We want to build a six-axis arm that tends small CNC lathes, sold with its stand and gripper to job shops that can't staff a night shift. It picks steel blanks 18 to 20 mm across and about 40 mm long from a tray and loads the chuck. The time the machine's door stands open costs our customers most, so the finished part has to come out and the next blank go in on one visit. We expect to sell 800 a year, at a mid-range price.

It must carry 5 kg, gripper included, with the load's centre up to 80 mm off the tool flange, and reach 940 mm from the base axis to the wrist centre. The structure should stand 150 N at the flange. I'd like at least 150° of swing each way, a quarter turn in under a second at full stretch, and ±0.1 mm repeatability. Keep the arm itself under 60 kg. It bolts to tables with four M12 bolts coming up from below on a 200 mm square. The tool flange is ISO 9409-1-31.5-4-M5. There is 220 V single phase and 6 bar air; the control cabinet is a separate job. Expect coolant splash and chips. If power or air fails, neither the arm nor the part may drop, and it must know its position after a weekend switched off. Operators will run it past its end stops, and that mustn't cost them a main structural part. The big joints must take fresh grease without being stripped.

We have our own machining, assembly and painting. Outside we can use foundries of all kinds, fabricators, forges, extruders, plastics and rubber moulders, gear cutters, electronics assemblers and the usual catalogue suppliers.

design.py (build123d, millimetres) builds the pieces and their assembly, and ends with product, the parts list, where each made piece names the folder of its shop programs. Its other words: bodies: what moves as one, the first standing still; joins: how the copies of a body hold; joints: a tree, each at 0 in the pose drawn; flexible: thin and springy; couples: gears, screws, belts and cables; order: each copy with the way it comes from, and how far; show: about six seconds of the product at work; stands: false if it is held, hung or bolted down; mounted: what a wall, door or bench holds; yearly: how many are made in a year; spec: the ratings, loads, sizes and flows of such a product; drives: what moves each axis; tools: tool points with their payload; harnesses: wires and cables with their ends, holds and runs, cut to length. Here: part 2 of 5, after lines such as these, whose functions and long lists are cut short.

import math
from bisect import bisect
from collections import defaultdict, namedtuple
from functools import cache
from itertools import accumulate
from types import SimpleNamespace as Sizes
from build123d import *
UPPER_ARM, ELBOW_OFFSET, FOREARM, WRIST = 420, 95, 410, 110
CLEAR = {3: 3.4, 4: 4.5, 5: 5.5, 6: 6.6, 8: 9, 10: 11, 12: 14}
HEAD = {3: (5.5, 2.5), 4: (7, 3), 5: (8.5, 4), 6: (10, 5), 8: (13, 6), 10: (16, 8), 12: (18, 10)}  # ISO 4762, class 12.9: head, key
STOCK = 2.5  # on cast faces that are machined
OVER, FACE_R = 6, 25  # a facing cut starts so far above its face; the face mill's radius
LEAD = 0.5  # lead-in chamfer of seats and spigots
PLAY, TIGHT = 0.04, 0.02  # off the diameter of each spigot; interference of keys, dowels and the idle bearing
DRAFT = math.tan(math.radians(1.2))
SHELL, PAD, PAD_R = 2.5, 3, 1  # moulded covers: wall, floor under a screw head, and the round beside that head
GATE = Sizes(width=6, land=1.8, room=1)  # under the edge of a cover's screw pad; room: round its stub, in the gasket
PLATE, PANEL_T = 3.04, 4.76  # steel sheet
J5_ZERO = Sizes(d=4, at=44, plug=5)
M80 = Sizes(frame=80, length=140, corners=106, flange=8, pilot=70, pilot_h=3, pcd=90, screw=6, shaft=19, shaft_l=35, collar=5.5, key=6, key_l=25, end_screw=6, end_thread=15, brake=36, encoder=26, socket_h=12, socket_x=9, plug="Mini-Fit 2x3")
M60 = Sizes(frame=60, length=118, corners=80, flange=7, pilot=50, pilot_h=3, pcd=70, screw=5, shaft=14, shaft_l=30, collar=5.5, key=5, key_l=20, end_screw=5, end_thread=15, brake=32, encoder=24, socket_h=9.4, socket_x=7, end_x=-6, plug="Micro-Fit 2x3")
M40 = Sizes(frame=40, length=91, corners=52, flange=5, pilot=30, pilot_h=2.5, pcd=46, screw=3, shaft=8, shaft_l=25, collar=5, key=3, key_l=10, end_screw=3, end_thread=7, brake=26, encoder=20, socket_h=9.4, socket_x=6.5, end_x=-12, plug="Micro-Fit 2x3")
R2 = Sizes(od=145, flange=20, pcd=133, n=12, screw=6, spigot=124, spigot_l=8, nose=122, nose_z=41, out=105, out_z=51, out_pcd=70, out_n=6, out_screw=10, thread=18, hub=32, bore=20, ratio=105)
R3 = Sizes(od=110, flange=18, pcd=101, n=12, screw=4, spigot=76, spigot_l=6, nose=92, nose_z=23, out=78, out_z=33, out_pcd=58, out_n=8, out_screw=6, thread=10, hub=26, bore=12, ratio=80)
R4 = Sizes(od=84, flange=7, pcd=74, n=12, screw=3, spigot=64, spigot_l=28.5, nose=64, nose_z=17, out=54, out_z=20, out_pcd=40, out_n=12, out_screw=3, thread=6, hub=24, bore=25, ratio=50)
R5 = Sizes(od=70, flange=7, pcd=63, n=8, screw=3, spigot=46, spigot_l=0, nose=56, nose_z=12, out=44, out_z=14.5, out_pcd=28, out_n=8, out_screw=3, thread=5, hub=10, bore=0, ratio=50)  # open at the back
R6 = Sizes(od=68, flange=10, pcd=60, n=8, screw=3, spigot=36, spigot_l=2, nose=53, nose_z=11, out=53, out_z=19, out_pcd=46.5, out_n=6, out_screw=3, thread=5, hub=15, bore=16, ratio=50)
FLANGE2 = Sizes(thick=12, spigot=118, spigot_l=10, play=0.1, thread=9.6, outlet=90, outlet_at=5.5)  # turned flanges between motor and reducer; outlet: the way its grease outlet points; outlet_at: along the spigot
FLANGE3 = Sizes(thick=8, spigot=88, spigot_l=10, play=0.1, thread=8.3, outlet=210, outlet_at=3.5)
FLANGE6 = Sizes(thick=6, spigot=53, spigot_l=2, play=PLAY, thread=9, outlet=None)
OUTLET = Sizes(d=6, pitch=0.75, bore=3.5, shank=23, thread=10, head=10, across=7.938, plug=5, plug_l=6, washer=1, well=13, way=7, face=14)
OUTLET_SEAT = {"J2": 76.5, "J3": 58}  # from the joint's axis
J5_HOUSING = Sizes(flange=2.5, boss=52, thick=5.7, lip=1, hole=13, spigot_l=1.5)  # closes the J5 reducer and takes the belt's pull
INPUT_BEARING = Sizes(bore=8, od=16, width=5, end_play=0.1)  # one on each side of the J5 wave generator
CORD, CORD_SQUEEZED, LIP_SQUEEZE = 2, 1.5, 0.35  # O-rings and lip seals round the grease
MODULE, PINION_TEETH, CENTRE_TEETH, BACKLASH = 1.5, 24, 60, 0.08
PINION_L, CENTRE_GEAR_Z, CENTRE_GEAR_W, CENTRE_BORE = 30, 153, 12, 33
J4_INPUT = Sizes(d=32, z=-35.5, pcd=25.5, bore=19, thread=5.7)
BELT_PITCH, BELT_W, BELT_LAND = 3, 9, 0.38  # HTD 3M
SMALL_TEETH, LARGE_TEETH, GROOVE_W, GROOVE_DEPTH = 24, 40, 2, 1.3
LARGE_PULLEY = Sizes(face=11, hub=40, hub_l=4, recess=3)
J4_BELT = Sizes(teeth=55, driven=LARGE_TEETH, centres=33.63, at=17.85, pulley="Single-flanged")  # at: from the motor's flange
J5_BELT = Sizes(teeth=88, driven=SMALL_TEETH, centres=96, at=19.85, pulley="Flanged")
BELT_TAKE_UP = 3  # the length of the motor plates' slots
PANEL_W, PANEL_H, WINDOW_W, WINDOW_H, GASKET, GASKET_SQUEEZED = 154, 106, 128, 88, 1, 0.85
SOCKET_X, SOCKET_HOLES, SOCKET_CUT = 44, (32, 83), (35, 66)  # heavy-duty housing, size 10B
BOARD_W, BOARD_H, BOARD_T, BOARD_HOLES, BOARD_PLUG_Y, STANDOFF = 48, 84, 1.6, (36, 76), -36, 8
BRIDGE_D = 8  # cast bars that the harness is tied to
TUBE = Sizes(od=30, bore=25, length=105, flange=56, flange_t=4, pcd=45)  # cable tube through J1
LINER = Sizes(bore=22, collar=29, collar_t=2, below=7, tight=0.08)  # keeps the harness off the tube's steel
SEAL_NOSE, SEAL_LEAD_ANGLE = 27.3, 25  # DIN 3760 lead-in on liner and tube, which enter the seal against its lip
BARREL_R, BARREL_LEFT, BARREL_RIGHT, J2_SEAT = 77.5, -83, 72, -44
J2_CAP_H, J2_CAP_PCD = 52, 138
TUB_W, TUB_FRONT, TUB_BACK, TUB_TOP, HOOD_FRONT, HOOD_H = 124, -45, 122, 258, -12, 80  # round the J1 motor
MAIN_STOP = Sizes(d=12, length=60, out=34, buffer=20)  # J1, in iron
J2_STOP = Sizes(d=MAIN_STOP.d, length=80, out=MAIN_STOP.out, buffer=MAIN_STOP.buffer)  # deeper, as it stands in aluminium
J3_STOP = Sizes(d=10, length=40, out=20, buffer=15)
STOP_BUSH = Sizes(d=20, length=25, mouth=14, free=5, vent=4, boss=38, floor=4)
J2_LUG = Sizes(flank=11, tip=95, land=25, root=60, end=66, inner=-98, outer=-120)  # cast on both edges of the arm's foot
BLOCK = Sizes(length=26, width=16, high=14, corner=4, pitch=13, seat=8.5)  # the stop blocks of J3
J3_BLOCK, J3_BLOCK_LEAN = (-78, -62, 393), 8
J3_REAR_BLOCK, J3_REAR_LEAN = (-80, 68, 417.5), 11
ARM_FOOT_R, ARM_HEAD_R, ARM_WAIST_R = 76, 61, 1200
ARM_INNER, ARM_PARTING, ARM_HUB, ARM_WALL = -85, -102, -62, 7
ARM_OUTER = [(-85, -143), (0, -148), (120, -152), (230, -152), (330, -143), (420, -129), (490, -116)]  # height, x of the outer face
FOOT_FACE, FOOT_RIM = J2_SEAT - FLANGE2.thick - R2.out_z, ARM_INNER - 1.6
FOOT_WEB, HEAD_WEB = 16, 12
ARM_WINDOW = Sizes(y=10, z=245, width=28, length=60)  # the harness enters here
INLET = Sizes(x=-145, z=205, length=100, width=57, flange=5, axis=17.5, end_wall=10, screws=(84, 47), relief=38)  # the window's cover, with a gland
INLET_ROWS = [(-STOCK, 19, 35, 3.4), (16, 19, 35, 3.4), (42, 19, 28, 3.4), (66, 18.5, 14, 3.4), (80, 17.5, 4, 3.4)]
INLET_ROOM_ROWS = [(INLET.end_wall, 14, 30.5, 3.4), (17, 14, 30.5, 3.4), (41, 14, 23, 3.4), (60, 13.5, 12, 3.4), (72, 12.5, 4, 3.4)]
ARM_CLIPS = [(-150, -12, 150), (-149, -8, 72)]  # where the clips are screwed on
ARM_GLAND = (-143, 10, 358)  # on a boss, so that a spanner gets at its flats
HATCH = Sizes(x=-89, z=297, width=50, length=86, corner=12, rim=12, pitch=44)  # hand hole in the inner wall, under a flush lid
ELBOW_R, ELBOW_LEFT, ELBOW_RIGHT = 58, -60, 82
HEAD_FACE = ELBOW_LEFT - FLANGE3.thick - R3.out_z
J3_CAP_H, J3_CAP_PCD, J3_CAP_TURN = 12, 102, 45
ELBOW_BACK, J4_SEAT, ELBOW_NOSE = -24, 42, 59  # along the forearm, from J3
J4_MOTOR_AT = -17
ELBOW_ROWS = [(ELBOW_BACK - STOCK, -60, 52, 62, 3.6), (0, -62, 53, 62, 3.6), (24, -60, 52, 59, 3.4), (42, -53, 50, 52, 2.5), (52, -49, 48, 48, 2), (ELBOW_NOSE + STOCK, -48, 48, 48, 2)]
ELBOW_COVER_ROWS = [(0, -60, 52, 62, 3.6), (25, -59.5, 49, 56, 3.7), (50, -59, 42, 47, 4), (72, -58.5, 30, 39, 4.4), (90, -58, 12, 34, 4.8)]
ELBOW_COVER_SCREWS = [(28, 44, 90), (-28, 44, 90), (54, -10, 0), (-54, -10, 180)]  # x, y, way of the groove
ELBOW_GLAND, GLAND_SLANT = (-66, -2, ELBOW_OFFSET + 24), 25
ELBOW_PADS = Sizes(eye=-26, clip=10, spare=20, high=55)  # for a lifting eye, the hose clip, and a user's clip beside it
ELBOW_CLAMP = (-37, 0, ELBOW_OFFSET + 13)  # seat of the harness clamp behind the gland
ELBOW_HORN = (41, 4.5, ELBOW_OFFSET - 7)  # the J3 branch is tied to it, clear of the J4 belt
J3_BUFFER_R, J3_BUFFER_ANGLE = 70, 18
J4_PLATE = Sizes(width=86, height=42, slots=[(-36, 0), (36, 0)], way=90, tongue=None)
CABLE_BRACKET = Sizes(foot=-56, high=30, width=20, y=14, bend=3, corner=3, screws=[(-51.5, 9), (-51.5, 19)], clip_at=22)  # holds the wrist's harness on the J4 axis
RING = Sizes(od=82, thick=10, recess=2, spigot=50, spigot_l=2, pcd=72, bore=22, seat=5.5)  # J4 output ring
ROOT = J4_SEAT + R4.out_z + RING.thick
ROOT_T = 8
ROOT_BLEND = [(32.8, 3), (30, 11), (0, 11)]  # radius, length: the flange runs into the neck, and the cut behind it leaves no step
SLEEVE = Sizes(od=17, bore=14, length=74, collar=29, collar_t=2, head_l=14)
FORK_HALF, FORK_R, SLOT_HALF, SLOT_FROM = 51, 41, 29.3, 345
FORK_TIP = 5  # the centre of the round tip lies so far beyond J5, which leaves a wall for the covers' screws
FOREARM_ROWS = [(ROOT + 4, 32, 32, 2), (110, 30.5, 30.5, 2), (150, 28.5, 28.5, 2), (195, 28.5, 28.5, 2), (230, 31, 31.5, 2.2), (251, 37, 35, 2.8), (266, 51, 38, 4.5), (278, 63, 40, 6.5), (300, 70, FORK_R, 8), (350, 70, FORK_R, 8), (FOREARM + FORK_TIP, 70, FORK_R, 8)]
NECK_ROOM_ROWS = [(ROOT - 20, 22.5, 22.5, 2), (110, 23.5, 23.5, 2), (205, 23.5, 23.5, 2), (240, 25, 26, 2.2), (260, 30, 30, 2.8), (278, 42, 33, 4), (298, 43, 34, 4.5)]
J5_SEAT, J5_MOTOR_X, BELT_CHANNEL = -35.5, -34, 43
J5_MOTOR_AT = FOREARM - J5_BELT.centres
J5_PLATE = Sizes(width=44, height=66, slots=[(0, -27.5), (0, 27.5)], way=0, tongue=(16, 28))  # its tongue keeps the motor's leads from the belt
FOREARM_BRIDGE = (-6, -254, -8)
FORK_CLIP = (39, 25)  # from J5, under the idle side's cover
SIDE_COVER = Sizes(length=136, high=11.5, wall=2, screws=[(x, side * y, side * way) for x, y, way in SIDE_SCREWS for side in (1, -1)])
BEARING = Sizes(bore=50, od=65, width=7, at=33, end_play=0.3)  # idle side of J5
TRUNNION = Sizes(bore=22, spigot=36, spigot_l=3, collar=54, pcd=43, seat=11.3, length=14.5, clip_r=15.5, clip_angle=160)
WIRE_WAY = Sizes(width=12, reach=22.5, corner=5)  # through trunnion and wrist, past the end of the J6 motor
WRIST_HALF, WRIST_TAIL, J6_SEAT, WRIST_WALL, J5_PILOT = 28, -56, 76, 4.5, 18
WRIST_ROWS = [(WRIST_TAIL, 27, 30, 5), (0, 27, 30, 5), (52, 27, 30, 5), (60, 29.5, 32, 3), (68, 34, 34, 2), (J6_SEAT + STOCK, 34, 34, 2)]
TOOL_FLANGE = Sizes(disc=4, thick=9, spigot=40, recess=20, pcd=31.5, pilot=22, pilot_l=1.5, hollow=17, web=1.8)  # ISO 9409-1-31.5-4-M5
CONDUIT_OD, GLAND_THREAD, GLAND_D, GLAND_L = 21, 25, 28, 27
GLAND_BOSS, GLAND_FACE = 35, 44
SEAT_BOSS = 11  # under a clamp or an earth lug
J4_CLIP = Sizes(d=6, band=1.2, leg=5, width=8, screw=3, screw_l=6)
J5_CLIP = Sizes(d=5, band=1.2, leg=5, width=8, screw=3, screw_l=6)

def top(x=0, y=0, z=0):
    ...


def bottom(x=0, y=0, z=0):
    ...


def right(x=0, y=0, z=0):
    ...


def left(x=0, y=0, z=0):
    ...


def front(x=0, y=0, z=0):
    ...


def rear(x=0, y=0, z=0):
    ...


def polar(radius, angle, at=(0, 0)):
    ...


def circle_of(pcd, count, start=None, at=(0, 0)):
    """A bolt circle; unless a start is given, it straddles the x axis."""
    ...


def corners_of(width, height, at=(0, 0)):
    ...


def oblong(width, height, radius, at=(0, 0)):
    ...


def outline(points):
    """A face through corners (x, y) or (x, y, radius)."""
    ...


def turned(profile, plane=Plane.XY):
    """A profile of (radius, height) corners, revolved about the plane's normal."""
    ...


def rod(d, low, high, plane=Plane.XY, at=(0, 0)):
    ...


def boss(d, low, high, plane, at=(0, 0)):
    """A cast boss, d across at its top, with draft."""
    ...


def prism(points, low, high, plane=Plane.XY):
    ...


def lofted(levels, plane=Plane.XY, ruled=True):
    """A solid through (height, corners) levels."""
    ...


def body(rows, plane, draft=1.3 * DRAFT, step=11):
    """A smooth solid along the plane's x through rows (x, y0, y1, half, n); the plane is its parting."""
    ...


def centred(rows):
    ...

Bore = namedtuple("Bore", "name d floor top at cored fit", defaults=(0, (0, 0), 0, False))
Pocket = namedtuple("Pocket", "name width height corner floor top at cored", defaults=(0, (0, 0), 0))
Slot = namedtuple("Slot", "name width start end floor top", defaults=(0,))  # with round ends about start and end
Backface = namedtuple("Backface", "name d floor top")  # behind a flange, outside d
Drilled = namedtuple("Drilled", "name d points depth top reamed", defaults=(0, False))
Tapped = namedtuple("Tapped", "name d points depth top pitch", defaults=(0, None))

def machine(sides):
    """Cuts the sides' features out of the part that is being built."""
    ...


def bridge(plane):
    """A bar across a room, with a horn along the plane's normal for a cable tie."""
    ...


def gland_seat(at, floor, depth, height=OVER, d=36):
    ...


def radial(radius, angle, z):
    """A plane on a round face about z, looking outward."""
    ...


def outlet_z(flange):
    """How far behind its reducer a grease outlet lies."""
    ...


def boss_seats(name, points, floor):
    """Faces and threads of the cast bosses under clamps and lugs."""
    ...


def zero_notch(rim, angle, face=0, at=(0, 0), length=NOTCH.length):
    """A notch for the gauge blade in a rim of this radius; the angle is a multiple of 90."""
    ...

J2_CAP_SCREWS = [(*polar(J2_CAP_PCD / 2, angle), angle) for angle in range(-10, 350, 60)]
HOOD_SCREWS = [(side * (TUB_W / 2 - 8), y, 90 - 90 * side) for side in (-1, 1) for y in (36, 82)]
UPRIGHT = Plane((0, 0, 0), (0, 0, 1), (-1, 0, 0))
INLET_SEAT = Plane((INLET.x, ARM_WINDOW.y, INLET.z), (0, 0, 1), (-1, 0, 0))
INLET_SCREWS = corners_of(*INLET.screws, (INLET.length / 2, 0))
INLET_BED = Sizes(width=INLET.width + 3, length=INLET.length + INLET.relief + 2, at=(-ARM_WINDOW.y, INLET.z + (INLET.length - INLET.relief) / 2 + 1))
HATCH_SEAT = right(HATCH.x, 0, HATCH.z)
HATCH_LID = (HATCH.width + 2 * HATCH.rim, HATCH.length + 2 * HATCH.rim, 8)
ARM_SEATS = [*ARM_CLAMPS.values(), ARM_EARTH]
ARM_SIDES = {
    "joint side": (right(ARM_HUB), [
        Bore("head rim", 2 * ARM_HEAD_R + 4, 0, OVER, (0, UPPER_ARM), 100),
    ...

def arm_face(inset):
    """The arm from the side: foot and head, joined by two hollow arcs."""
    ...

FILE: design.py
def arm_beam(inset):
    """The beam with draft from its parting, under the bowed outer face."""
    with BuildPart() as beam:
        extrude(right(ARM_PARTING).location * arm_face(inset), ARM_INNER - inset - ARM_PARTING, taper=1.5)
        extrude(left(ARM_PARTING).location * arm_face(inset), 60, taper=1.5)
        with BuildSketch(Plane.XZ.offset(-100)):
            with BuildLine():
                bow = Spline([(x + inset, z) for z, x in ARM_OUTER])
                Polyline(bow @ 1, (-180, ARM_OUTER[-1][0]), (-180, ARM_OUTER[0][0]), bow @ 0)
            make_face()
        extrude(amount=200, mode=Mode.SUBTRACT)
        fillet([e for e in beam.edges() if e.bounding_box().max.X < ARM_PARTING - 2], 11 - inset)
    return beam.part


@cache
def upper_arm_skin():
    with BuildPart() as skin:
        add(arm_beam(0))
        fillet(skin.faces().sort_by(Axis.X)[-1].edges(), 6)
        add(turned([(0, ARM_PARTING + 2), (ARM_HEAD_R - 0.6, ARM_PARTING + 2), (ARM_HEAD_R - 1.4, ARM_HUB + STOCK), (0, ARM_HUB + STOCK)], right(0, 0, UPPER_ARM)))
        add(lofted([(ARM_PARTING, oblong(30, 26, 4, (J3_BLOCK[1] + 11, J3_BLOCK[2] - 5.5))), (ARM_HUB - 0.5, oblong(28, 24, 3, (J3_BLOCK[1] + 11, J3_BLOCK[2] - 5.5)))], right()))
        add(lofted([(ARM_PARTING - J3_REAR_BLOCK[0], oblong(30, 26, 4, (-11, -5.5))), (BLOCK.length / 2 + 2.5, oblong(28, 24, 3, (-11, -5.5)))], right(*J3_REAR_BLOCK).rotated((J3_REAR_LEAN, 0, 0))))
        lug = [(J2_LUG.tip, J2_LUG.flank, 2), (J2_LUG.tip, J2_LUG.land, 8), (J2_LUG.root, J2_LUG.end)]
        lugs = outline([*lug, *((-y, *rest) for y, *rest in lug[::-1])])
        extrude(right(ARM_PARTING).location * lugs, J2_LUG.inner - ARM_PARTING, taper=1.2)
        extrude(left(ARM_PARTING).location * lugs, ARM_PARTING - J2_LUG.outer, taper=1.2)
        add(boss(GLAND_BOSS, -10, STOCK, left(*ARM_GLAND)))
        add(lofted([(x, oblong(INLET_BED.width - less, INLET_BED.length - less, 7, INLET_BED.at)) for x, less in ((STOCK - INLET.x, 6), (15 - INLET.x, 4))], left()), mode=Mode.SUBTRACT)
        for z, face, web, seat, dish in ((0, FOOT_FACE, FOOT_WEB, R2.out, 48), (UPPER_ARM, HEAD_FACE, HEAD_WEB, R3.out, 37)):  # dishes for the bolt rings, and the seats as cast
            add(turned([(0, STOCK), (dish, STOCK, 3), (dish + 4, 40), (0, 40)], left(face - web, 0, z)), mode=Mode.SUBTRACT)
            add(turned([(0, 0), (seat / 2 - 4, 0, 3), (seat / 2 - 2, 50), (0, 50)], right(max(face + STOCK, ARM_PARTING + 0.5), 0, z)), mode=Mode.SUBTRACT)
        add(turned([(0, 9 + STOCK), (R3.od / 2 - 3, 9 + STOCK, 3), (R3.od / 2 - 1.5, 50), (0, 50)], right(HEAD_FACE, 0, UPPER_ARM)), mode=Mode.SUBTRACT)
    return skin.part


def arm_window(low, high):
    w = ARM_WINDOW
    return lofted([(x, oblong(w.width - 2 * inset, w.length - 2 * inset, 13 - inset, (-w.y, w.z))) for x, inset in ((low, (low - 150) * 0.03), (high, (high - 150) * 0.03))], left())


def hand_hole(low, high):
    """From low to high over the lid's seat."""
    return lofted([(z, oblong(HATCH.width - z * 0.06, HATCH.length - z * 0.06, HATCH.corner - z * 0.03)) for z in (low, high)], HATCH_SEAT)


@cache
def upper_arm_room():
    with BuildPart() as room:
        add(arm_beam(ARM_WALL))
        add(prism([(-90, 44), (90, 44), (90, UPPER_ARM - 42), (-90, UPPER_ARM - 42)], 0, 170, left()), mode=Mode.INTERSECT)
        add(turned([(0, 80), (72, 80), (72, 106), (58, 112), (58, 170), (0, 170)], left()), mode=Mode.SUBTRACT)
        add(turned([(0, 80), (64, 80), (64, 98), (46, 101), (46, 170), (0, 170)], left(0, 0, UPPER_ARM)), mode=Mode.SUBTRACT)
        for z in (120, 180, 240):  # ribs across the inner wall
            add(prism(corners_of(140, 6, (0, z)), 80, 104, left()), mode=Mode.SUBTRACT)
        add(prism(corners_of(140, HATCH_LID[1] + 14, (0, 4)), -ARM_WALL, 0, HATCH_SEAT), mode=Mode.SUBTRACT)  # the wall steps in under the lid
        add([*(boss(SEAT_BOSS, -22, 2, right(*at)) for at in ARM_SEATS), *(rod(14, -10, 10, left(*at)) for at in ARM_CLIPS)], mode=Mode.SUBTRACT)
        add(prism(oblong(INLET_BED.width + 12, INLET_BED.length + 12, 12, INLET_BED.at), -INLET.x - ARM_WALL, 170, left()), mode=Mode.SUBTRACT)  # the wall steps in under the inlet cover
        add([rod(10, -13, 0, INLET_SEAT, at) for at in INLET_SCREWS], mode=Mode.SUBTRACT)
        add(boss(18, -16, OVER, left(*ARM_GLAND)))
        add([arm_window(135, 160), hand_hole(-ARM_WALL - 1, OVER)])
    return room.part


def make_upper_arm():
    with BuildPart() as arm:
        add(upper_arm_skin())
        add(upper_arm_room(), mode=Mode.SUBTRACT)
        machine(ARM_SIDES)
    return arm.part


# The inlet cover stands on z = 0; its gland looks down the arm, toward -x.
INLET_GLAND = left(z=INLET.axis)
INLET_SIDES = {
    "underside": (bottom(), [
        Pocket("gasket face", INLET.length + 24, INLET.width + 12, FACE_R, 0, OVER, (INLET.length / 2, 0)),
        Drilled("screw holes", CLEAR[4], INLET_SCREWS, INLET.flange + 1)]),
    "gland": (INLET_GLAND, [
        Pocket("gland face", INLET.width + 12, 54, FACE_R, 0, OVER),
        Tapped("gland thread", GLAND_THREAD, [(0, 0)], INLET.end_wall + 3, 0, 1.5)])}


@cache
def inlet_cover_skin():
    with BuildPart() as skin:
        add(body(centred(INLET_ROWS), top()))
        split(bisect_by=top(z=1))
        add(lofted([(z, oblong(INLET.length + 4 - less, INLET.width - less, 8 - less / 2, (INLET.length / 2 - 2, 0))) for z, less in ((-STOCK, 0), (INLET.flange, 0.5))]))
    return skin.part


@cache
def inlet_cover_room():
    with BuildPart() as room:
        add(body(centred(INLET_ROOM_ROWS), top()))
        split(bisect_by=top(z=-STOCK - 0.5))
    return room.part


def make_inlet_cover():
    with BuildPart() as cover:
        add(inlet_cover_skin())
        add(inlet_cover_room(), mode=Mode.SUBTRACT)
        machine(INLET_SIDES)
    return cover.part


J3_BUFFER = polar(J3_BUFFER_R, 90 - J3_BUFFER_ANGLE)
J3_CAP_SCREWS = [(*polar(J3_CAP_PCD / 2, angle), angle) for angle in range(0, 360, 90)]
J3_OUTLET_FACE = polar(OUTLET_SEAT["J3"] + OUTLET.way / 2, FLANGE3.outlet)
CLIP_PADS = [(x, ELBOW_PADS.clip) for x in (0, ELBOW_PADS.spare)]
EYE_PAD, ROOF_Z = (0, ELBOW_PADS.eye), ELBOW_OFFSET + ELBOW_PADS.high
J4_PLATE_SEAT = ELBOW_BACK - J4_MOTOR_AT - PLATE
ELBOW_SIDES = {
    "arm side": (left(ELBOW_LEFT), [
        Bore("motor flange face", 2 * ELBOW_R + 10, 0, OVER, cored=80),
        Bore("motor flange seat", FLANGE3.spigot, -FLANGE3.spigot_l - 1, cored=80, fit=True),
        Tapped("reducer threads", R3.screw, circle_of(R3.pcd, R3.n), 10.5),
        Bore("stop boss", STOP_BUSH.boss + 4, 0, 4, J3_BUFFER),
        Bore("stop bush seat", STOP_BUSH.d, -STOP_BUSH.length, at=J3_BUFFER, fit=True),
        Slot("way for the grease outlet", OUTLET.way, polar(FLANGE3.spigot / 2 - 2, FLANGE3.outlet), J3_OUTLET_FACE, -FLANGE3.outlet_at - OUTLET.way / 2 - 0.2),
        Slot("grease outlet face", OUTLET.way, *circle_of(OUTLET.face, 2, FLANGE3.outlet + 90, J3_OUTLET_FACE), -11),
        zero_notch(ELBOW_R, 270)]),
    "cap side": (right(ELBOW_RIGHT), [
        Bore("rim", 2 * ELBOW_R + 4, 0, OVER, cored=86),
        Tapped("cap threads", 4, circle_of(J3_CAP_PCD, len(J3_CAP_SCREWS), J3_CAP_TURN), 8.5)]),
    "nose": (front(0, -ELBOW_NOSE, ELBOW_OFFSET), [
        Bore("rim", 102, 0, OVER, cored=76),
        Bore("reducer recess", R4.od + 2, J4_SEAT - ELBOW_NOSE, cored=56),
        Bore("reducer seat", R4.spigot, J4_SEAT - 16 - ELBOW_NOSE, J4_SEAT - ELBOW_NOSE, cored=56, fit=True),
        zero_notch(R4.od / 2 + 3, 270),
        Tapped("reducer threads", R4.screw, circle_of(R4.pcd, R4.n), 8, J4_SEAT - ELBOW_NOSE)]),
    "back": (rear(0, -ELBOW_BACK, ELBOW_OFFSET), [
        Pocket("cover face", 128, 120, 38, 0, 41, (0, -1.5), 40),
        Pocket("cover face, upper corners", 146, 86, FACE_R, 0, OVER, (0, 21), 40),
        Pocket("motor plate seat", J4_PLATE.width + 1, J4_PLATE.height + 3, 7, J4_PLATE_SEAT, 0, (0, -J4_BELT.centres)),
        Tapped("motor plate threads", 4, [(x, y - J4_BELT.centres) for x, y in J4_PLATE.slots], 8.5, J4_PLATE_SEAT),
        *boss_seats("clamp", [(-ELBOW_CLAMP[0], ELBOW_CLAMP[2] - ELBOW_OFFSET)], ELBOW_CLAMP[1] + ELBOW_BACK),
        Tapped("cable bracket threads", 4, CABLE_BRACKET.screws, 8.5),
        Tapped("cover threads", 4, [s[:2] for s in ELBOW_COVER_SCREWS], 8.5)]),
    "top": (top(z=ROOF_Z), [
        *[Bore("pads", 26, 0, 3, at) for at in (EYE_PAD, *CLIP_PADS)],
        Tapped("thread for a lifting eye", 8, [EYE_PAD], 13),
        Tapped("clip threads", 5, CLIP_PADS, 11)]),
    "gland": (Plane(Pos(*ELBOW_GLAND) * Rot(0, 0, GLAND_SLANT) * left().location), gland_seat((0, 0), 0, 26, 20, GLAND_FACE))}


@cache
def elbow_skin():
    ends = (ELBOW_LEFT - STOCK, ELBOW_RIGHT + STOCK)
    with BuildPart() as skin:
        add(turned([(0, ends[0]), (ELBOW_R, ends[0]), (ELBOW_R + 1.7, 0), (ELBOW_R, ends[1]), (0, ends[1])], right()))
        add(body(ELBOW_ROWS, left(0, 0, ELBOW_OFFSET)))
        add(body([(8, -52, 20, 50, 4), (35, -48, 21, 52, 4), (55, -44, 21, 51, 3.6), (80, -40, 21, 48, 3.2)], UPRIGHT, step=16))  # the waist between barrel and housing
        add(boss(GLAND_BOSS, -25, 10.5, left(*ELBOW_GLAND)))
        add(boss(STOP_BUSH.boss, -45, STOCK, left(ELBOW_LEFT), J3_BUFFER))
        add(turned([(0, -9), (14, -9), (11, 2), (0, 2)], top(*EYE_PAD, ROOF_Z)))
        add(lofted([(z, [(-r, -r, r - 0.5), (ELBOW_PADS.spare + r, 1 - r, r - 1.5), (ELBOW_PADS.spare + r, r - 1, r - 1.5), (-r, r, r - 0.5)]) for z, r in ((-9, 10.5), (2, 7.5))], top(*CLIP_PADS[0], ROOF_Z)))
    return skin.part


@cache
def elbow_room():
    bore, nose = ELBOW_R - 6, front(0, 0, ELBOW_OFFSET)
    with BuildPart() as room:
        add(turned([(0, ELBOW_LEFT - OVER), (41.5, ELBOW_LEFT - OVER), (41.5, ELBOW_LEFT + 15), (bore, ELBOW_LEFT + 18, 3), (bore, ELBOW_RIGHT - 15, 3), (45, ELBOW_RIGHT - 12), (45, ELBOW_RIGHT + OVER), (0, ELBOW_RIGHT + OVER)], right()))
        add(prism([(14, 33), (20, 27), (60, 27), (60, 60), (14, 60)], ELBOW_LEFT + 14, 64, right()), mode=Mode.SUBTRACT)  # wall under the cover
        add(lofted([(-13, oblong(110, 98, 32, (0, -2))), (12, oblong(108, 98, 32, (0, -2))), (29, oblong(100, 92, 34, (0, -2)))], nose))
        add(prism(oblong(84, 40, 12, (0, -8)), 25, 70))
        deep = STOP_BUSH.length + STOP_BUSH.floor  # the stop's boss, its web to the ledge, and the room that the J4 reducer needs beside it
        add([rod(STOP_BUSH.boss, -deep, 0, left(ELBOW_LEFT), J3_BUFFER), prism(corners_of(20, 20, (8, 60)), -deep, 0, left(ELBOW_LEFT))], mode=Mode.SUBTRACT)
        add(rod(R4.spigot + 5, 0, 30, nose))
        add([rod(SEAT_BOSS, -30, 2, rear(*ELBOW_CLAMP)), prism(corners_of(20, 8, (10, 0)), -30, -12, rear(*ELBOW_CLAMP))], mode=Mode.SUBTRACT)
        add(rod(BRIDGE_D, -22, 7, top(*ELBOW_HORN)), mode=Mode.SUBTRACT)
        for side in (-1, 1):  # ledges for the J4 motor plate
            add(prism(oblong(36, 24, 4, (side * 46, -J4_BELT.centres - 2)), -16, 0, nose), mode=Mode.SUBTRACT)
        add(prism([(46, 36, 16), (-46, 36, 16), (-46, -20, 4), (-24, -20, 3), (-24, -54, 6), (24, -54, 6), (24, -20, 3), (46, -20, 4)], ELBOW_BACK - OVER, -8, nose))
        add(turned([(0, 20), (29.5, 20), (29.5, J4_SEAT + STOCK), (40.5, J4_SEAT + STOCK), (40.5, ELBOW_NOSE + OVER), (0, ELBOW_NOSE + OVER)], nose))
        add([rod(16, -20, 0, top(*EYE_PAD, ROOF_Z)), *(rod(13, -17, 0, top(*at, ROOF_Z)) for at in CLIP_PADS)], mode=Mode.SUBTRACT)  # the roof's threads stay blind
    return room.part


def make_elbow():
    with BuildPart() as elbow:
        add(elbow_skin())
        add(elbow_room(), mode=Mode.SUBTRACT)
        machine(ELBOW_SIDES)
    return elbow.part


LEVEL = Plane((0, 0, 0), (0, -1, 0), (0, 0, 1))
J5_PLATE_SEAT = -FORK_HALF - J5_MOTOR_X
FOREARM_SIDES = {
    "belt side": (left(-FORK_HALF, -FOREARM), [
        Pocket("cover face", 210, 96, FACE_R, 0, OVER, (-57, 0)),
        Bore("reducer recess", R5.od + 1, -FORK_HALF - J5_SEAT, cored=48),
        Bore("reducer seat", R5.nose, SLOT_HALF - 1 - FORK_HALF, -FORK_HALF - J5_SEAT, cored=48, fit=True),
        Tapped("reducer threads", R5.screw, circle_of(R5.pcd, R5.n), 7, -FORK_HALF - J5_SEAT),
        Pocket("motor plate seat", J5_PLATE.width + 7, J5_PLATE.height + 1, 7, J5_PLATE_SEAT, 0, (-J5_BELT.centres, 0)),
        Tapped("motor plate threads", 4, [(x - J5_BELT.centres, y) for x, y in J5_PLATE.slots], 8.5, J5_PLATE_SEAT),
        Drilled("zero pin hole", J5_ZERO.d, [(-J5_ZERO.at, 0)], 15, BELT_CHANNEL - FORK_HALF, reamed=True),
        Tapped("thread for its plug", J5_ZERO.plug, [(-J5_ZERO.at, 0)], 6.3, BELT_CHANNEL - FORK_HALF),
        Tapped("cover threads", 3, [s[:2] for s in SIDE_COVER.screws], 6)]),
    "idle side": (right(FORK_HALF, -FOREARM), [
        Pocket("cover face", 210, 96, FACE_R, 0, OVER, (57, 0)),
        Bore("bearing recess", R5.od + 3, BEARING.at + BEARING.width + 1 - FORK_HALF, cored=48),
        Bore("bearing seat", BEARING.od - TIGHT, BEARING.at - FORK_HALF, BEARING.at + BEARING.width + 1 - FORK_HALF, cored=48, fit=True),
        Bore("trunnion way", BEARING.od - 4, SLOT_HALF - 1 - FORK_HALF, BEARING.at - FORK_HALF, cored=48),
        Tapped("clip thread", J5_CLIP.screw, [FORK_CLIP], 6),
        Tapped("cover threads", 3, [(-x, y) for x, y, _ in SIDE_COVER.screws], 6)]),
    "root": (rear(0, -ROOT), [
        Bore("root face", RING.od + 6, 0, OVER, cored=42),
        Bore("pilot", RING.spigot, -RING.spigot_l - 3, cored=42, fit=True),
        zero_notch(RING.od / 2, 270, length=ROOT_T + 1),
        Backface("screw face", RING.pcd - 7.4, -ROOT_T - 5, -ROOT_T),
        Drilled("screw holes", CLEAR[4], circle_of(RING.pcd, 8), ROOT_T + 1)])}


@cache
def forearm_skin():
    *rows, (centre, wide, half, n) = FOREARM_ROWS
    tip = [(centre + half * math.sin(math.radians(a)), wide, half * math.cos(math.radians(a)), n) for a in (0, 8, 16, 25, 35, 45, 55, 65, 75, 83)]
    side, lean = FORK_HALF + STOCK, 60 * DRAFT
    with BuildPart() as skin:
        add(body(centred(rows + tip), LEVEL, step=9))
        add(prism([(side + lean, 0), (side, 60), (-side, 60), (-side - lean, 0), (-side, -60), (side, -60)], 0, 500, front()), mode=Mode.INTERSECT)
        add(lofted([(z, oblong(2 * (SLOT_HALF + out), 140 + 2 * out, 3 + out, (0, -SLOT_FROM - 70))) for z, out in ((-60, lean), (0, 0), (60, lean))]), mode=Mode.SUBTRACT)
        add(turned([(0, ROOT - STOCK), (RING.od / 2, ROOT - STOCK), (RING.od / 2, ROOT + ROOT_T + 1.6), *((r, ROOT + ROOT_T + y) for r, y in ROOT_BLEND)], front()))
    return skin.part


@cache
def forearm_room():
    out = FORK_HALF + OVER
    with BuildPart() as room:
        add(body(centred(NECK_ROOM_ROWS), LEVEL, draft=0, step=14))
        add(prism(oblong(48, 64, 7, (J5_MOTOR_AT, 0)), -out, out, left()))  # motor bay
        for z in (-1, 1):
            add(prism(oblong(22, 20, 4, (J5_MOTOR_AT, z * 32.5)), 20, STOCK - J5_MOTOR_X, left()), mode=Mode.SUBTRACT)  # ledges for the motor plate
            for x in (-out - 1, 38):
                add(rod(11, x, x + out - 37, left(), (FOREARM + SIDE_COVER.screws[0][0], z * 28)), mode=Mode.SUBTRACT)  # bosses for the covers
        add(prism(oblong(30, 34, 5, (J5_MOTOR_AT - 18, 0)), -out, out, left()))  # way for the motor's sockets
        for low, high in ((BELT_CHANNEL, out), (-out, -37)):  # channels for the belt and for the wrist's wires
            add(prism(corners_of(70, 40, (FOREARM - 50, 0)), low, high, left()))
        add(turned([(0, -out), (33, -out), (33, -44), (25.5, -44), (25.5, 38), (33, 38), (33, out), (0, out)], left(0, -FOREARM)))
        add(bridge(front(*FOREARM_BRIDGE)), mode=Mode.SUBTRACT)
    return room.part


def make_forearm():
    with BuildPart() as forearm:
        add(forearm_skin())
        add(forearm_room(), mode=Mode.SUBTRACT)
        machine(FOREARM_SIDES)
    return forearm.part


def wire_way(depth):
    return Pocket("way for the wires", WIRE_WAY.reach, WIRE_WAY.width, WIRE_WAY.corner, -depth, at=(WIRE_WAY.reach / 2, 0))


WRIST_SIDES = {
    "drive side": (left(-WRIST_HALF), [
        Bore("output face", 60, 0, OVER),
        Bore("output pilot", J5_PILOT, -8, fit=True),
        Drilled("zero pin hole", J5_ZERO.d, [(-J5_ZERO.at, 0)], 7, reamed=True),
        Drilled("screw holes", CLEAR[3], circle_of(R5.out_pcd, R5.out_n), 8)]),
    "idle side": (right(WRIST_HALF), [
        Bore("trunnion face", 60, 0, OVER, cored=28),
        Bore("trunnion seat", TRUNNION.spigot, -9, cored=28, fit=True),
        Bore("screw face", TRUNNION.spigot - 1, WRIST_WALL - 2 * WRIST_HALF, WRIST_WALL + 4 - 2 * WRIST_HALF),
        wire_way(8),
        Tapped("trunnion threads", 3, circle_of(TRUNNION.pcd, 4), 8)]),
    "nose": (front(0, -J6_SEAT), [
        Bore("motor flange face", R6.od + 6, 0, OVER, cored=40),
        Bore("motor flange seat", FLANGE6.spigot, -FLANGE6.spigot_l - 1, cored=40, fit=True),
        zero_notch(R6.od / 2, 180),
        Tapped("reducer threads", R6.screw, circle_of(R6.pcd, R6.n), 7)])}


@cache
def wrist_skin():
    (tail, wide, half, n), *rows = WRIST_ROWS
    end = [(tail + 16 * (1 - math.sin(math.radians(a))), wide - 10 * (1 - math.cos(math.radians(a))), half - 16 * (1 - math.cos(math.radians(a))), n) for a in (80, 60, 40, 20, 0)]
    with BuildPart() as skin:
        add(body(centred(end + rows), LEVEL, step=6))
        add(rod(TRUNNION.collar, -WRIST_HALF - STOCK, WRIST_HALF + STOCK, right()))
    return skin.part


@cache
def wrist_room():
    with BuildPart() as room:
        add(lofted([(WRIST_TAIL + 5, oblong(32, 26, 9)), (WRIST_TAIL + 9, oblong(41, 39, 10)), (WRIST_TAIL + 18, oblong(44, 47, 10)), (45, oblong(44, 47, 10)), (60, oblong(44, 44, 8)), (J6_SEAT + OVER, oblong(44, 44, 8))], front()))
        add(rod(TRUNNION.spigot - 2 * STOCK, 0, WRIST_HALF + OVER, right()))
        add(prism([(20, 10), (25, 10), (25, 22), (20, 36)], -5, 5))  # way for the wires past the motor
        add(rod(11, 16, WRIST_HALF, left(0, J5_ZERO.at)), mode=Mode.SUBTRACT)  # the zero pin's hole stays blind
    return room.part


def make_wrist():
    with BuildPart() as wrist:
        add(wrist_skin())
        add(wrist_room(), mode=Mode.SUBTRACT)
        machine(WRIST_SIDES)
    return wrist.part


# ================================================================== moulded covers
# Each stands on its rim at z = 0. Its screws sit in grooves that run out through the side.
def sharp_edges(part, angle=20):
    """The edges whose two faces meet at more than this angle."""
    normals = defaultdict(list)
    for face in part.faces():
        for edge in face.edges():
            normals[edge].append(face.normal_at(edge @ 0.5))
    return [edge for edge, pair in normals.items() if pair[0].get_angle(pair[-1]) > angle]


def grooved(skin, room, screws, size, high, wall=SHELL, corner=SHELL / 2):
    """A cover's outside and inside, with the grooves and holes of its screws. Its inside corners are rounded."""
    def groove(x, y, way, r, low):
        levels = [(z, oblong(40 + 2 * w, 2 * w, w - 0.5, (20, 0))) for z, w in ((low, r + low * DRAFT), (high + 1, r + (high + 1) * DRAFT))]
        return Pos(x, y) * Rot(0, 0, way) * lofted(levels)
    r = HEAD[size][0] / 2 + PAD_R
    with BuildPart() as grooves:
        add([groove(*screw, r, PAD) for screw in screws])
        fillet(grooves.edges().group_by(Axis.Z)[0], PAD_R)
    with BuildPart() as outside:
        add(skin)
        add(grooves.part, mode=Mode.SUBTRACT)
        with Locations([screw[:2] for screw in screws]):
            Cylinder(CLEAR[size] / 2, 3 * PAD, mode=Mode.SUBTRACT)
    with BuildPart() as inside:
        add(room)
        add([groove(*screw, r + wall, -2) for screw in screws], mode=Mode.SUBTRACT)
        if corner:
            fillet([edge for edge in sharp_edges(inside.part) if edge.bounding_box().max.Z > 0], corner)
    return outside.part, inside.part


def shell(outside, inside):
    with BuildPart() as cover:
        add(outside)
        add(inside, mode=Mode.SUBTRACT)
    return cover.part


def round_cap(radius, high, bevel, screws):
    def cup(inset, low):
        r, h, b = radius - inset, high - inset, bevel - 0.6 * inset
        return turned([(0, low), (r - low * 0.03, low), (r - (h - b) * 0.03, h - b, 5 - inset), (r - b - 1, h, 5 - inset), (0, h)])
    return grooved(cup(0, 0), cup(SHELL, -1), screws, 4, high)


def j2_cap_forms():
    return round_cap(BARREL_R, J2_CAP_H, 16, J2_CAP_SCREWS)


def j3_cap_forms():
    return round_cap(ELBOW_R - 0.5, J3_CAP_H, 7, J3_CAP_SCREWS)


def motor_hood_forms():
    def dome(inset, low):
        with BuildPart() as form:
            with BuildSketch(Plane.XY.offset(low)):
                with Locations((0, (HOOD_FRONT + TUB_BACK) / 2 - 0.5)):
                    RectangleRounded(TUB_W - 2 * inset, TUB_BACK - HOOD_FRONT - 2 - 2 * inset, 32 - inset)
            extrude(amount=HOOD_H - inset - low, taper=6)
            fillet(form.faces().sort_by(Axis.Z)[-1].edges(), 14 - inset)
        return form.part
    return grooved(dome(0, 0), dome(SHELL, -1), HOOD_SCREWS, 4, HOOD_H)


def elbow_cover_forms():
    first, *middle, last = ELBOW_COVER_ROWS
    inner = [(x, low + SHELL, high - SHELL - x / 90, half - SHELL - 0.1, n) for x, low, high, half, n in [(-1, *first[1:]), *middle, (last[0] - SHELL, last[1], last[2] + 2.5, last[3] + 0.5, last[4])]]
    return grooved(body(ELBOW_COVER_ROWS, UPRIGHT, 0, 14), body(inner, UPRIGHT, 0, 14), ELBOW_COVER_SCREWS, 4, last[0])

def forearm_cover_forms():
    """Origin on J5, the fork's tip toward +x."""
    def level(z, inset):
        r, back = FORK_R - 0.8 - inset, inset - SIDE_COVER.length
        return z, [(FORK_TIP + r, r, r - 0.2), (back, r, 14 - inset), (back, -r, 14 - inset), (FORK_TIP + r, -r, r - 0.2)]
    high, wall = SIDE_COVER.high, SIDE_COVER.wall
    skin = lofted([level(0, 0), level(high - 3, 1.5), level(high - 0.8, 2.8), level(high, 5)])
    room = lofted([level(-1, wall - 0.2), level(high - 3.6, wall + 1.4), level(high - wall, 5)])
    return grooved(skin, room, SIDE_COVER.screws, 3, high, wall, corner=0)  # its low wall meets the roof in a bevel


@cache
def make_j2_cap():
    return shell(*j2_cap_forms())


@cache
def make_j3_cap():
    return shell(*j3_cap_forms())


@cache
def make_motor_hood():
    return shell(*motor_hood_forms())


@cache
def make_elbow_cover():
    return shell(*elbow_cover_forms())


@cache
def make_forearm_cover():
    return shell(*forearm_cover_forms())


# A cover is gated under the first of these screws' pads. Its gasket is notched at all of them, and so fits whichever way it is laid.
GATED = Sizes(j2_cap=J2_CAP_SCREWS, j3_cap=J3_CAP_SCREWS, motor_hood=HOOD_SCREWS[::2], elbow_cover=ELBOW_COVER_SCREWS[2:], forearm_cover=SIDE_COVER.screws[:2])


def gate_place(cover, screw):
    """Where a screw's pad runs out through a cover's rim; x points outward."""
    *at, way = screw
    rim = cover.faces().sort_by(Axis.Z)[0].outer_wire()
    return Pos(rim.closest_points(Edge.make_line(at, polar(20, way, at)))[0]) * Rot(0, 0, way)


def rim_gasket(cover, gated):
    """Rubber sheet, cut to a cover's rim and screw pads. The gate's stub stands in a notch, outside the line that seals."""
    with BuildPart() as gasket:
        extrude(cover.faces().sort_by(Axis.Z)[0], GASKET, (0, 0, 1))
        notch = prism(oblong(10, GATE.width + 2 * GATE.room, 2, (5 - GATE.land - GATE.room, 0)), 0, GASKET)
        add([gate_place(cover, screw) * notch for screw in gated], mode=Mode.SUBTRACT)
    return gasket.part


def make_j2_cap_gasket():
    return rim_gasket(make_j2_cap(), GATED.j2_cap)


def make_j3_cap_gasket():
    return rim_gasket(make_j3_cap(), GATED.j3_cap)


def make_motor_hood_gasket():
    return rim_gasket(make_motor_hood(), GATED.motor_hood)


def make_elbow_cover_gasket():
    return rim_gasket(make_elbow_cover(), GATED.elbow_cover)


def make_forearm_cover_gasket():
    return rim_gasket(make_forearm_cover(), GATED.forearm_cover)


# ================================================================== turned pieces
# Each has a profile of (radius, height) corners about z, and the sides that the mill drills.
def spigot(d, root, tip, play=PLAY):
    """A spigot's corners from its root to its tip, with play and lead-in."""
    r, way = (d - play) / 2, math.copysign(LEAD, tip - root)
    return [(r, root), (r, tip - way), (r - LEAD, tip)]


def recess(d, mouth, floor):
    """A recess's corners from its mouth to its floor."""
    return [(d / 2 + LEAD, mouth), (d / 2, mouth + math.copysign(LEAD, floor - mouth)), (d / 2, floor)]


def seal_lead(d, tip, end):
    """The corners of a cone that leads a seal's lip from the diameter `tip` at the end up to d."""
    return [(d / 2, end - (d - tip) / 2 / math.tan(math.radians(SEAL_LEAD_ANGLE))), (tip / 2, end)]


def turned_piece(profile, sides=None):
    with BuildPart() as piece:
        with BuildSketch(Plane.XZ):
            add(outline(profile))
        revolve(axis=Axis.Z)
        if sides:
            machine(sides)
    return piece.part


def motor_flange(flange, reducer, motor, turn=0):
    """Profile and holes of the flange between a motor and its reducer, in the reducer's frame."""
    back, floor, hole = -flange.thick - flange.spigot_l, -reducer.spigot_l - 0.5, reducer.hub / 2 + 2
    pilot = back + motor.pilot_h + CORD_SQUEEZED
    profile = [(reducer.od / 2, 0), (reducer.od / 2, -flange.thick), *spigot(flange.spigot, -flange.thick, back, flange.play),
               *recess(motor.pilot, back, pilot), (hole, pilot), (hole, floor), *recess(reducer.spigot, 0, floor)[::-1]]
    sides = {"motor side": (bottom(z=back), [
        Drilled("reducer screw holes", CLEAR[reducer.screw], circle_of(reducer.pcd, reducer.n), flange.thick + 1, -flange.spigot_l),
        Tapped("motor threads", motor.screw, circle_of(motor.pcd, 4, 45 + turn), flange.thread)])}  # blind where grease lies behind
    if flange.outlet:
        sides["reducer side"] = top(), [Drilled("grease well", OUTLET.d, [polar(flange.spigot / 2 - OUTLET.well, flange.outlet)], floor - outlet_z(flange) + 1, floor)]
        sides["rim"] = radial(flange.spigot / 2, flange.outlet, outlet_z(flange)), [Tapped("grease outlet", OUTLET.d, [(0, 0)], OUTLET.thread + 0.5, 0, OUTLET.pitch)]
    return profile, sides


J3_MOTOR_TURN = -45
J2_FLANGE, J3_FLANGE, J6_FLANGE = motor_flange(FLANGE2, R2, M80), motor_flange(FLANGE3, R3, M60, J3_MOTOR_TURN), motor_flange(FLANGE6, R6, M40)
CABLE_TUBE = (
    [(TUBE.flange / 2, -TUBE.flange_t), (TUBE.flange / 2, 0), ((TUBE.od - PLAY) / 2, 0), *seal_lead(TUBE.od - PLAY, LINER.collar - LEAD, TUBE.length),
     (TUBE.bore / 2 + 1, TUBE.length), (TUBE.bore / 2, TUBE.length - 1), (TUBE.bore / 2, 1.5 - TUBE.flange_t), (TUBE.bore / 2 + 1.5, -TUBE.flange_t)],
    {"flange": (bottom(z=-TUBE.flange_t), [Drilled("screw holes", CLEAR[4], circle_of(TUBE.pcd, 3, 90), TUBE.flange_t + 1)])})
TUBE_LINER = [*spigot(TUBE.bore, TUBE.length, -LINER.below, -LINER.tight), (LINER.bore / 2 + LEAD, -LINER.below), (LINER.bore / 2, 1.5 - LINER.below), (LINER.bore / 2, TUBE.length),
              (LINER.bore / 2 + 1.5, TUBE.length + LINER.collar_t), *seal_lead(LINER.collar, SEAL_NOSE, TUBE.length + LINER.collar_t)[::-1], (LINER.collar / 2, TUBE.length)]
INPUT_BEARINGS_Z = (J5_HOUSING.lip - J5_HOUSING.thick, R5.out_z - R5.thread - 2)  # in the housing, and in the reducer's output
J5_INPUT_HOUSING = (
    [(R5.od / 2, 0), (R5.od / 2, -J5_HOUSING.flange), (J5_HOUSING.boss / 2, -J5_HOUSING.flange), (J5_HOUSING.boss / 2, -J5_HOUSING.thick), (J5_HOUSING.hole / 2, -J5_HOUSING.thick),
     (J5_HOUSING.hole / 2, INPUT_BEARINGS_Z[0]), *recess(INPUT_BEARING.od, J5_HOUSING.spigot_l, INPUT_BEARINGS_Z[0])[::-1], *spigot(R5.spigot, 0, J5_HOUSING.spigot_l)[::-1]],
    {"reducer side": (top(), [Drilled("screw holes", CLEAR[R5.screw], circle_of(R5.pcd, R5.n), J5_HOUSING.flange + 0.5)])})
OUTPUT_RING = (
    [(RING.od / 2, -RING.recess), (RING.od / 2, RING.thick), *spigot(RING.spigot, RING.thick, RING.thick + RING.spigot_l),
     *recess(RING.bore, RING.thick + RING.spigot_l, SLEEVE.collar_t + 0.1), *recess(SLEEVE.collar + 0.5, 0, SLEEVE.collar_t + 0.1)[::-1], *recess(R4.out, -RING.recess, 0)[::-1]],
    {"forearm side": (top(z=RING.thick + RING.spigot_l), [
        *[Bore("counterbore", 6, RING.seat - RING.thick - RING.spigot_l, at=at) for at in circle_of(R4.out_pcd, R4.out_n)],
        Drilled("screw holes", CLEAR[3], circle_of(R4.out_pcd, R4.out_n), RING.seat + 1, RING.seat - RING.thick - RING.spigot_l),
        Tapped("forearm threads", 4, circle_of(RING.pcd, 8), RING.thick + RING.recess + 1.5, -RING.spigot_l)])})
JOURNAL_L = BEARING.at + BEARING.width + BEARING.end_play - WRIST_HALF  # the collar keeps the bearing in its seat
IDLE_TRUNNION = (
    [*spigot(BEARING.bore, JOURNAL_L, 0, PLAY / 2)[::-1], (TRUNNION.collar / 2, JOURNAL_L), (TRUNNION.collar / 2, TRUNNION.length),
     (TRUNNION.bore / 2 + 1.5, TRUNNION.length), (TRUNNION.bore / 2, TRUNNION.length - 1.5), (TRUNNION.bore / 2, 1 - TRUNNION.spigot_l), (TRUNNION.bore / 2 + 1, -TRUNNION.spigot_l),
     *spigot(TRUNNION.spigot, 0, -TRUNNION.spigot_l)[::-1]],
    {"outer end": (top(z=TRUNNION.length), [
        wire_way(TRUNNION.length + TRUNNION.spigot_l + 0.5),
        Tapped("clip thread", J5_CLIP.screw, [polar(TRUNNION.clip_r, TRUNNION.clip_angle)], 6),
        *[Bore("counterbore", 6, TRUNNION.seat - TRUNNION.length, at=at) for at in circle_of(TRUNNION.pcd, 4)],
        Drilled("screw holes", CLEAR[3], circle_of(TRUNNION.pcd, 4), TRUNNION.seat + 1, TRUNNION.seat - TRUNNION.length)])})
TOOL_DOWEL = (-TOOL_FLANGE.pcd / 2, 0)
ROBOT_FLANGE = (
    [(R6.out / 2, 0), (R6.out / 2, TOOL_FLANGE.disc), *spigot(TOOL_FLANGE.spigot, TOOL_FLANGE.disc, TOOL_FLANGE.thick), *recess(TOOL_FLANGE.recess, TOOL_FLANGE.thick, TOOL_FLANGE.disc),
     (0, TOOL_FLANGE.disc), (0, TOOL_FLANGE.disc - TOOL_FLANGE.web), *recess(TOOL_FLANGE.hollow, -TOOL_FLANGE.pilot_l, TOOL_FLANGE.disc - TOOL_FLANGE.web)[::-1],  # room for the J6 end screw
     *spigot(TOOL_FLANGE.pilot, 0, -TOOL_FLANGE.pilot_l)[::-1]],
    {"tool side": (top(z=TOOL_FLANGE.thick), [
        Drilled("screw holes", CLEAR[3], circle_of(R6.out_pcd, R6.out_n), TOOL_FLANGE.disc + 1, TOOL_FLANGE.disc - TOOL_FLANGE.thick),
        zero_notch(R6.out / 2, 180, TOOL_FLANGE.disc - TOOL_FLANGE.thick, length=TOOL_FLANGE.disc + 0.5),
        Tapped("tool threads", 5, circle_of(TOOL_FLANGE.pcd, 4), TOOL_FLANGE.thick + 2),
        Drilled("dowel hole", 5 - TIGHT, [TOOL_DOWEL], 5, reamed=True)])})
# Its collar is shut in between the J4 output and the output ring.
CABLE_SLEEVE = [*spigot(RING.bore, SLEEVE.collar_t, SLEEVE.head_l, 0.15)[::-1], (SLEEVE.collar / 2, SLEEVE.collar_t), (SLEEVE.collar / 2, 0), (SLEEVE.od / 2, 0), (SLEEVE.od / 2, -SLEEVE.length),
                (SLEEVE.bore / 2 + LEAD, -SLEEVE.length), (SLEEVE.bore / 2, LEAD - SLEEVE.length), (SLEEVE.bore / 2, SLEEVE.head_l - 2), (SLEEVE.bore / 2 + 2, SLEEVE.head_l)]


def stop_pin_profile(stop):
    r = (stop.d + TIGHT) / 2
    return [(0, 0), (r - LEAD, 0), (r, LEAD), (r, stop.length - LEAD), (r - LEAD, stop.length), (0, stop.length)]


STOP_BUSH_SIDES = {"mouth": (top(z=STOP_BUSH.length), [
    Bore("room for the pin to bend", STOP_BUSH.mouth, -STOP_BUSH.free),
    Drilled("vent", STOP_BUSH.vent, [(0, 0)], STOP_BUSH.length - STOP_BUSH.free + 0.5, -STOP_BUSH.free),
    Drilled("stop pin hole", J3_STOP.d, [(0, 0)], J3_STOP.length - J3_STOP.out - STOP_BUSH.free, -STOP_BUSH.free, reamed=True)])}
OUTLET_SHANK = [(0, 0), *spigot(OUTLET.d, 0, -OUTLET.shank, 0), (0, -OUTLET.shank)]
OUTLET_PLUG_THREAD = Tapped("plug thread", OUTLET.plug, [(0, 0)], OUTLET.plug_l + 0.5)


def pulley_radius(teeth):
    return round(teeth * BELT_PITCH / (2 * math.pi) - BELT_LAND, 2)


def groove_bottoms(teeth):
    """The centres of the round bottoms of a pulley's grooves."""
    return circle_of(2 * (pulley_radius(teeth) - GROOVE_DEPTH) + GROOVE_W, teeth, 0)


def belt_grooves(teeth, low, high):
    with BuildPart() as grooves:
        with BuildSketch(Plane.XY.offset(low)):
            with PolarLocations(groove_bottoms(teeth)[0][0] + 1.5, teeth):
                SlotCenterToCenter(3, GROOVE_W)
        extrude(amount=high - low)
    return grooves.part


TEETH_FROM = LARGE_PULLEY.hub_l - LARGE_PULLEY.recess
J4_PULLEY = (
    [(LARGE_PULLEY.hub / 2, -LARGE_PULLEY.recess), (LARGE_PULLEY.hub / 2, TEETH_FROM), (pulley_radius(LARGE_TEETH), TEETH_FROM), (pulley_radius(LARGE_TEETH), LARGE_PULLEY.face),
     (J4_INPUT.bore / 2, LARGE_PULLEY.face), (J4_INPUT.bore / 2, 0), *recess(J4_INPUT.d, -LARGE_PULLEY.recess, 0)[::-1]],
    {"toothed end": (top(z=LARGE_PULLEY.face), [Drilled("screw holes", CLEAR[3], circle_of(J4_INPUT.pcd, 6), LARGE_PULLEY.face + 1)])})
PINION_R = MODULE * (PINION_TEETH / 2 + 1)
PINION_BLANK = [(PINION_R, 0), (PINION_R, PINION_L), *recess(M80.shaft, PINION_L, LEAD), (M80.shaft / 2 + LEAD, 0)]
KEY_DEPTH = {3: (1.8, 1.4), 5: (3, 2.3), 6: (3.5, 2.8)}  # DIN 6885: in the shaft, in the hub


def keyway(motor, low, high):
    reach = motor.shaft / 2 + KEY_DEPTH[motor.key][1]
    return prism(corners_of(reach, motor.key, (reach / 2, 0)), low, high)


def gear_face(teeth):
    """Involute teeth of 20 degrees, the first one on +x."""
    pitch = MODULE * teeth / 2
    base, root, tip = pitch * math.cos(math.radians(20)), pitch - 1.25 * MODULE, pitch + MODULE
    def roll(r):
        return math.tan(a := math.acos(min(base / r, 1))) - a
    def half(r):
        return math.degrees((math.pi * MODULE / 2 - BACKLASH) / (2 * pitch) + roll(pitch) - roll(r))
    with BuildSketch() as face:
        with BuildLine():
            for k in range(teeth):
                at, pitch_angle = 360 * k / teeth, 360 / teeth
                for side in (-1, 1):
                    ThreePointArc([polar(r, at + side * half(r)) for r in (root, pitch, tip)])
                Line(polar(tip, at - half(tip)), polar(tip, at + half(tip)))
                Line(polar(root, at + half(root)), polar(root, at + pitch_angle - half(root)))
        make_face()
    return face.face()


def make_j2_motor_flange():
    return turned_piece(*J2_FLANGE)


def make_j3_motor_flange():
    return turned_piece(*J3_FLANGE)


def make_j6_motor_flange():
    return turned_piece(*J6_FLANGE)


def make_cable_tube():
    return turned_piece(*CABLE_TUBE)


def make_tube_liner():
    return turned_piece(TUBE_LINER)


def make_j5_input_housing():
    return turned_piece(*J5_INPUT_HOUSING)


def make_stop_pin_60():
    return turned_piece(stop_pin_profile(MAIN_STOP))


def make_stop_pin_80():
    return turned_piece(stop_pin_profile(J2_STOP))


def make_stop_pin_40():
    return turned_piece(stop_pin_profile(J3_STOP))


def make_stop_bush():
    return turned_piece(stop_pin_profile(STOP_BUSH), STOP_BUSH_SIDES)


def make_grease_outlet():
    with BuildPart() as outlet:
        add([hexagon(OUTLET.across, 0, OUTLET.head), turned(OUTLET_SHANK)])
        Hole(OUTLET.bore / 2)
        machine({"head": (top(z=OUTLET.head), [OUTLET_PLUG_THREAD])})
    return outlet.part


def make_output_ring():
    return turned_piece(*OUTPUT_RING)


def make_trunnion():
    return turned_piece(*IDLE_TRUNNION)


def make_tool_flange():
    return turned_piece(*ROBOT_FLANGE)


def make_cable_sleeve():
    return turned_piece(CABLE_SLEEVE)


def make_j4_pulley():
    with BuildPart() as pulley:
        add(turned_piece(*J4_PULLEY))
        add(belt_grooves(LARGE_TEETH, TEETH_FROM, LARGE_PULLEY.face), mode=Mode.SUBTRACT)
    return pulley.part


def make_j1_pinion():
    with BuildPart() as pinion:
        extrude(gear_face(PINION_TEETH), PINION_L, (0, 0, 1))
        add(turned([(0, PINION_L), *PINION_BLANK[2:], (0, 0)]), mode=Mode.SUBTRACT)
        add(keyway(M80, 0, PINION_L), mode=Mode.SUBTRACT)
    return pinion.part


# ================================================================== sheet pieces and the board
def motor_plate(plate):
    with BuildPart() as piece:
        with BuildSketch():
            RectangleRounded(plate.width, plate.height, 7)
            if plate.tongue:
                with Locations((-plate.width / 2, 0)):
                    RectangleRounded(*plate.tongue, 3)
            Circle(M40.pilot / 2 + 0.1, mode=Mode.SUBTRACT)
            with Locations(circle_of(M40.pcd, 4)):
                Circle(M40.screw / 2, mode=Mode.SUBTRACT)
            with Locations(plate.slots):  # the belt is tensioned in these
                SlotCenterToCenter(BELT_TAKE_UP, CLEAR[4], plate.way, mode=Mode.SUBTRACT)
        extrude(amount=PLATE)
    return piece.part


def make_j4_motor_plate():
    return motor_plate(J4_PLATE)


def make_j5_motor_plate():
    return motor_plate(J5_PLATE)


def clip_eye(clip):
    """Where a loop clamp holds its bundle, which runs along y."""
    return clip.d / 2 + clip.leg, 0, clip.d / 2 + clip.band


BRACKET_CLIP = right(-clip_eye(J4_CLIP)[2], clip_eye(J4_CLIP)[0], CABLE_BRACKET.clip_at)


def make_cable_bracket():
    """An angle whose foot lies on z = 0; the origin is on the J4 axis."""
    b, face = CABLE_BRACKET, BRACKET_CLIP.origin.X
    with BuildPart() as bracket:
        with BuildSketch(Plane.XZ.offset(-b.y)):
            add(outline([(b.foot, 0), (face, 0, b.bend + PLATE), (face, b.high), (face - PLATE, b.high), (face - PLATE, PLATE, b.bend), (b.foot, PLATE)]))
        extrude(amount=b.width / 2, both=True)
        fillet(bracket.edges().filter_by(Axis.Z).group_by(Axis.X)[0] + bracket.edges().filter_by(Axis.X).group_by(Axis.Z)[-1], b.corner)
        with Locations(b.screws):
            Hole(CLEAR[4] / 2)
        with Locations(BRACKET_CLIP):
            Hole(J4_CLIP.screw / 2, PLATE)
    return bracket.part


SOCKETS = [(-SOCKET_X, 0), (SOCKET_X, 0)]
SOCKET_SCREWS = [corner for at in SOCKETS for corner in corners_of(*SOCKET_HOLES, at)]
BOARD_SCREWS = corners_of(*BOARD_HOLES)
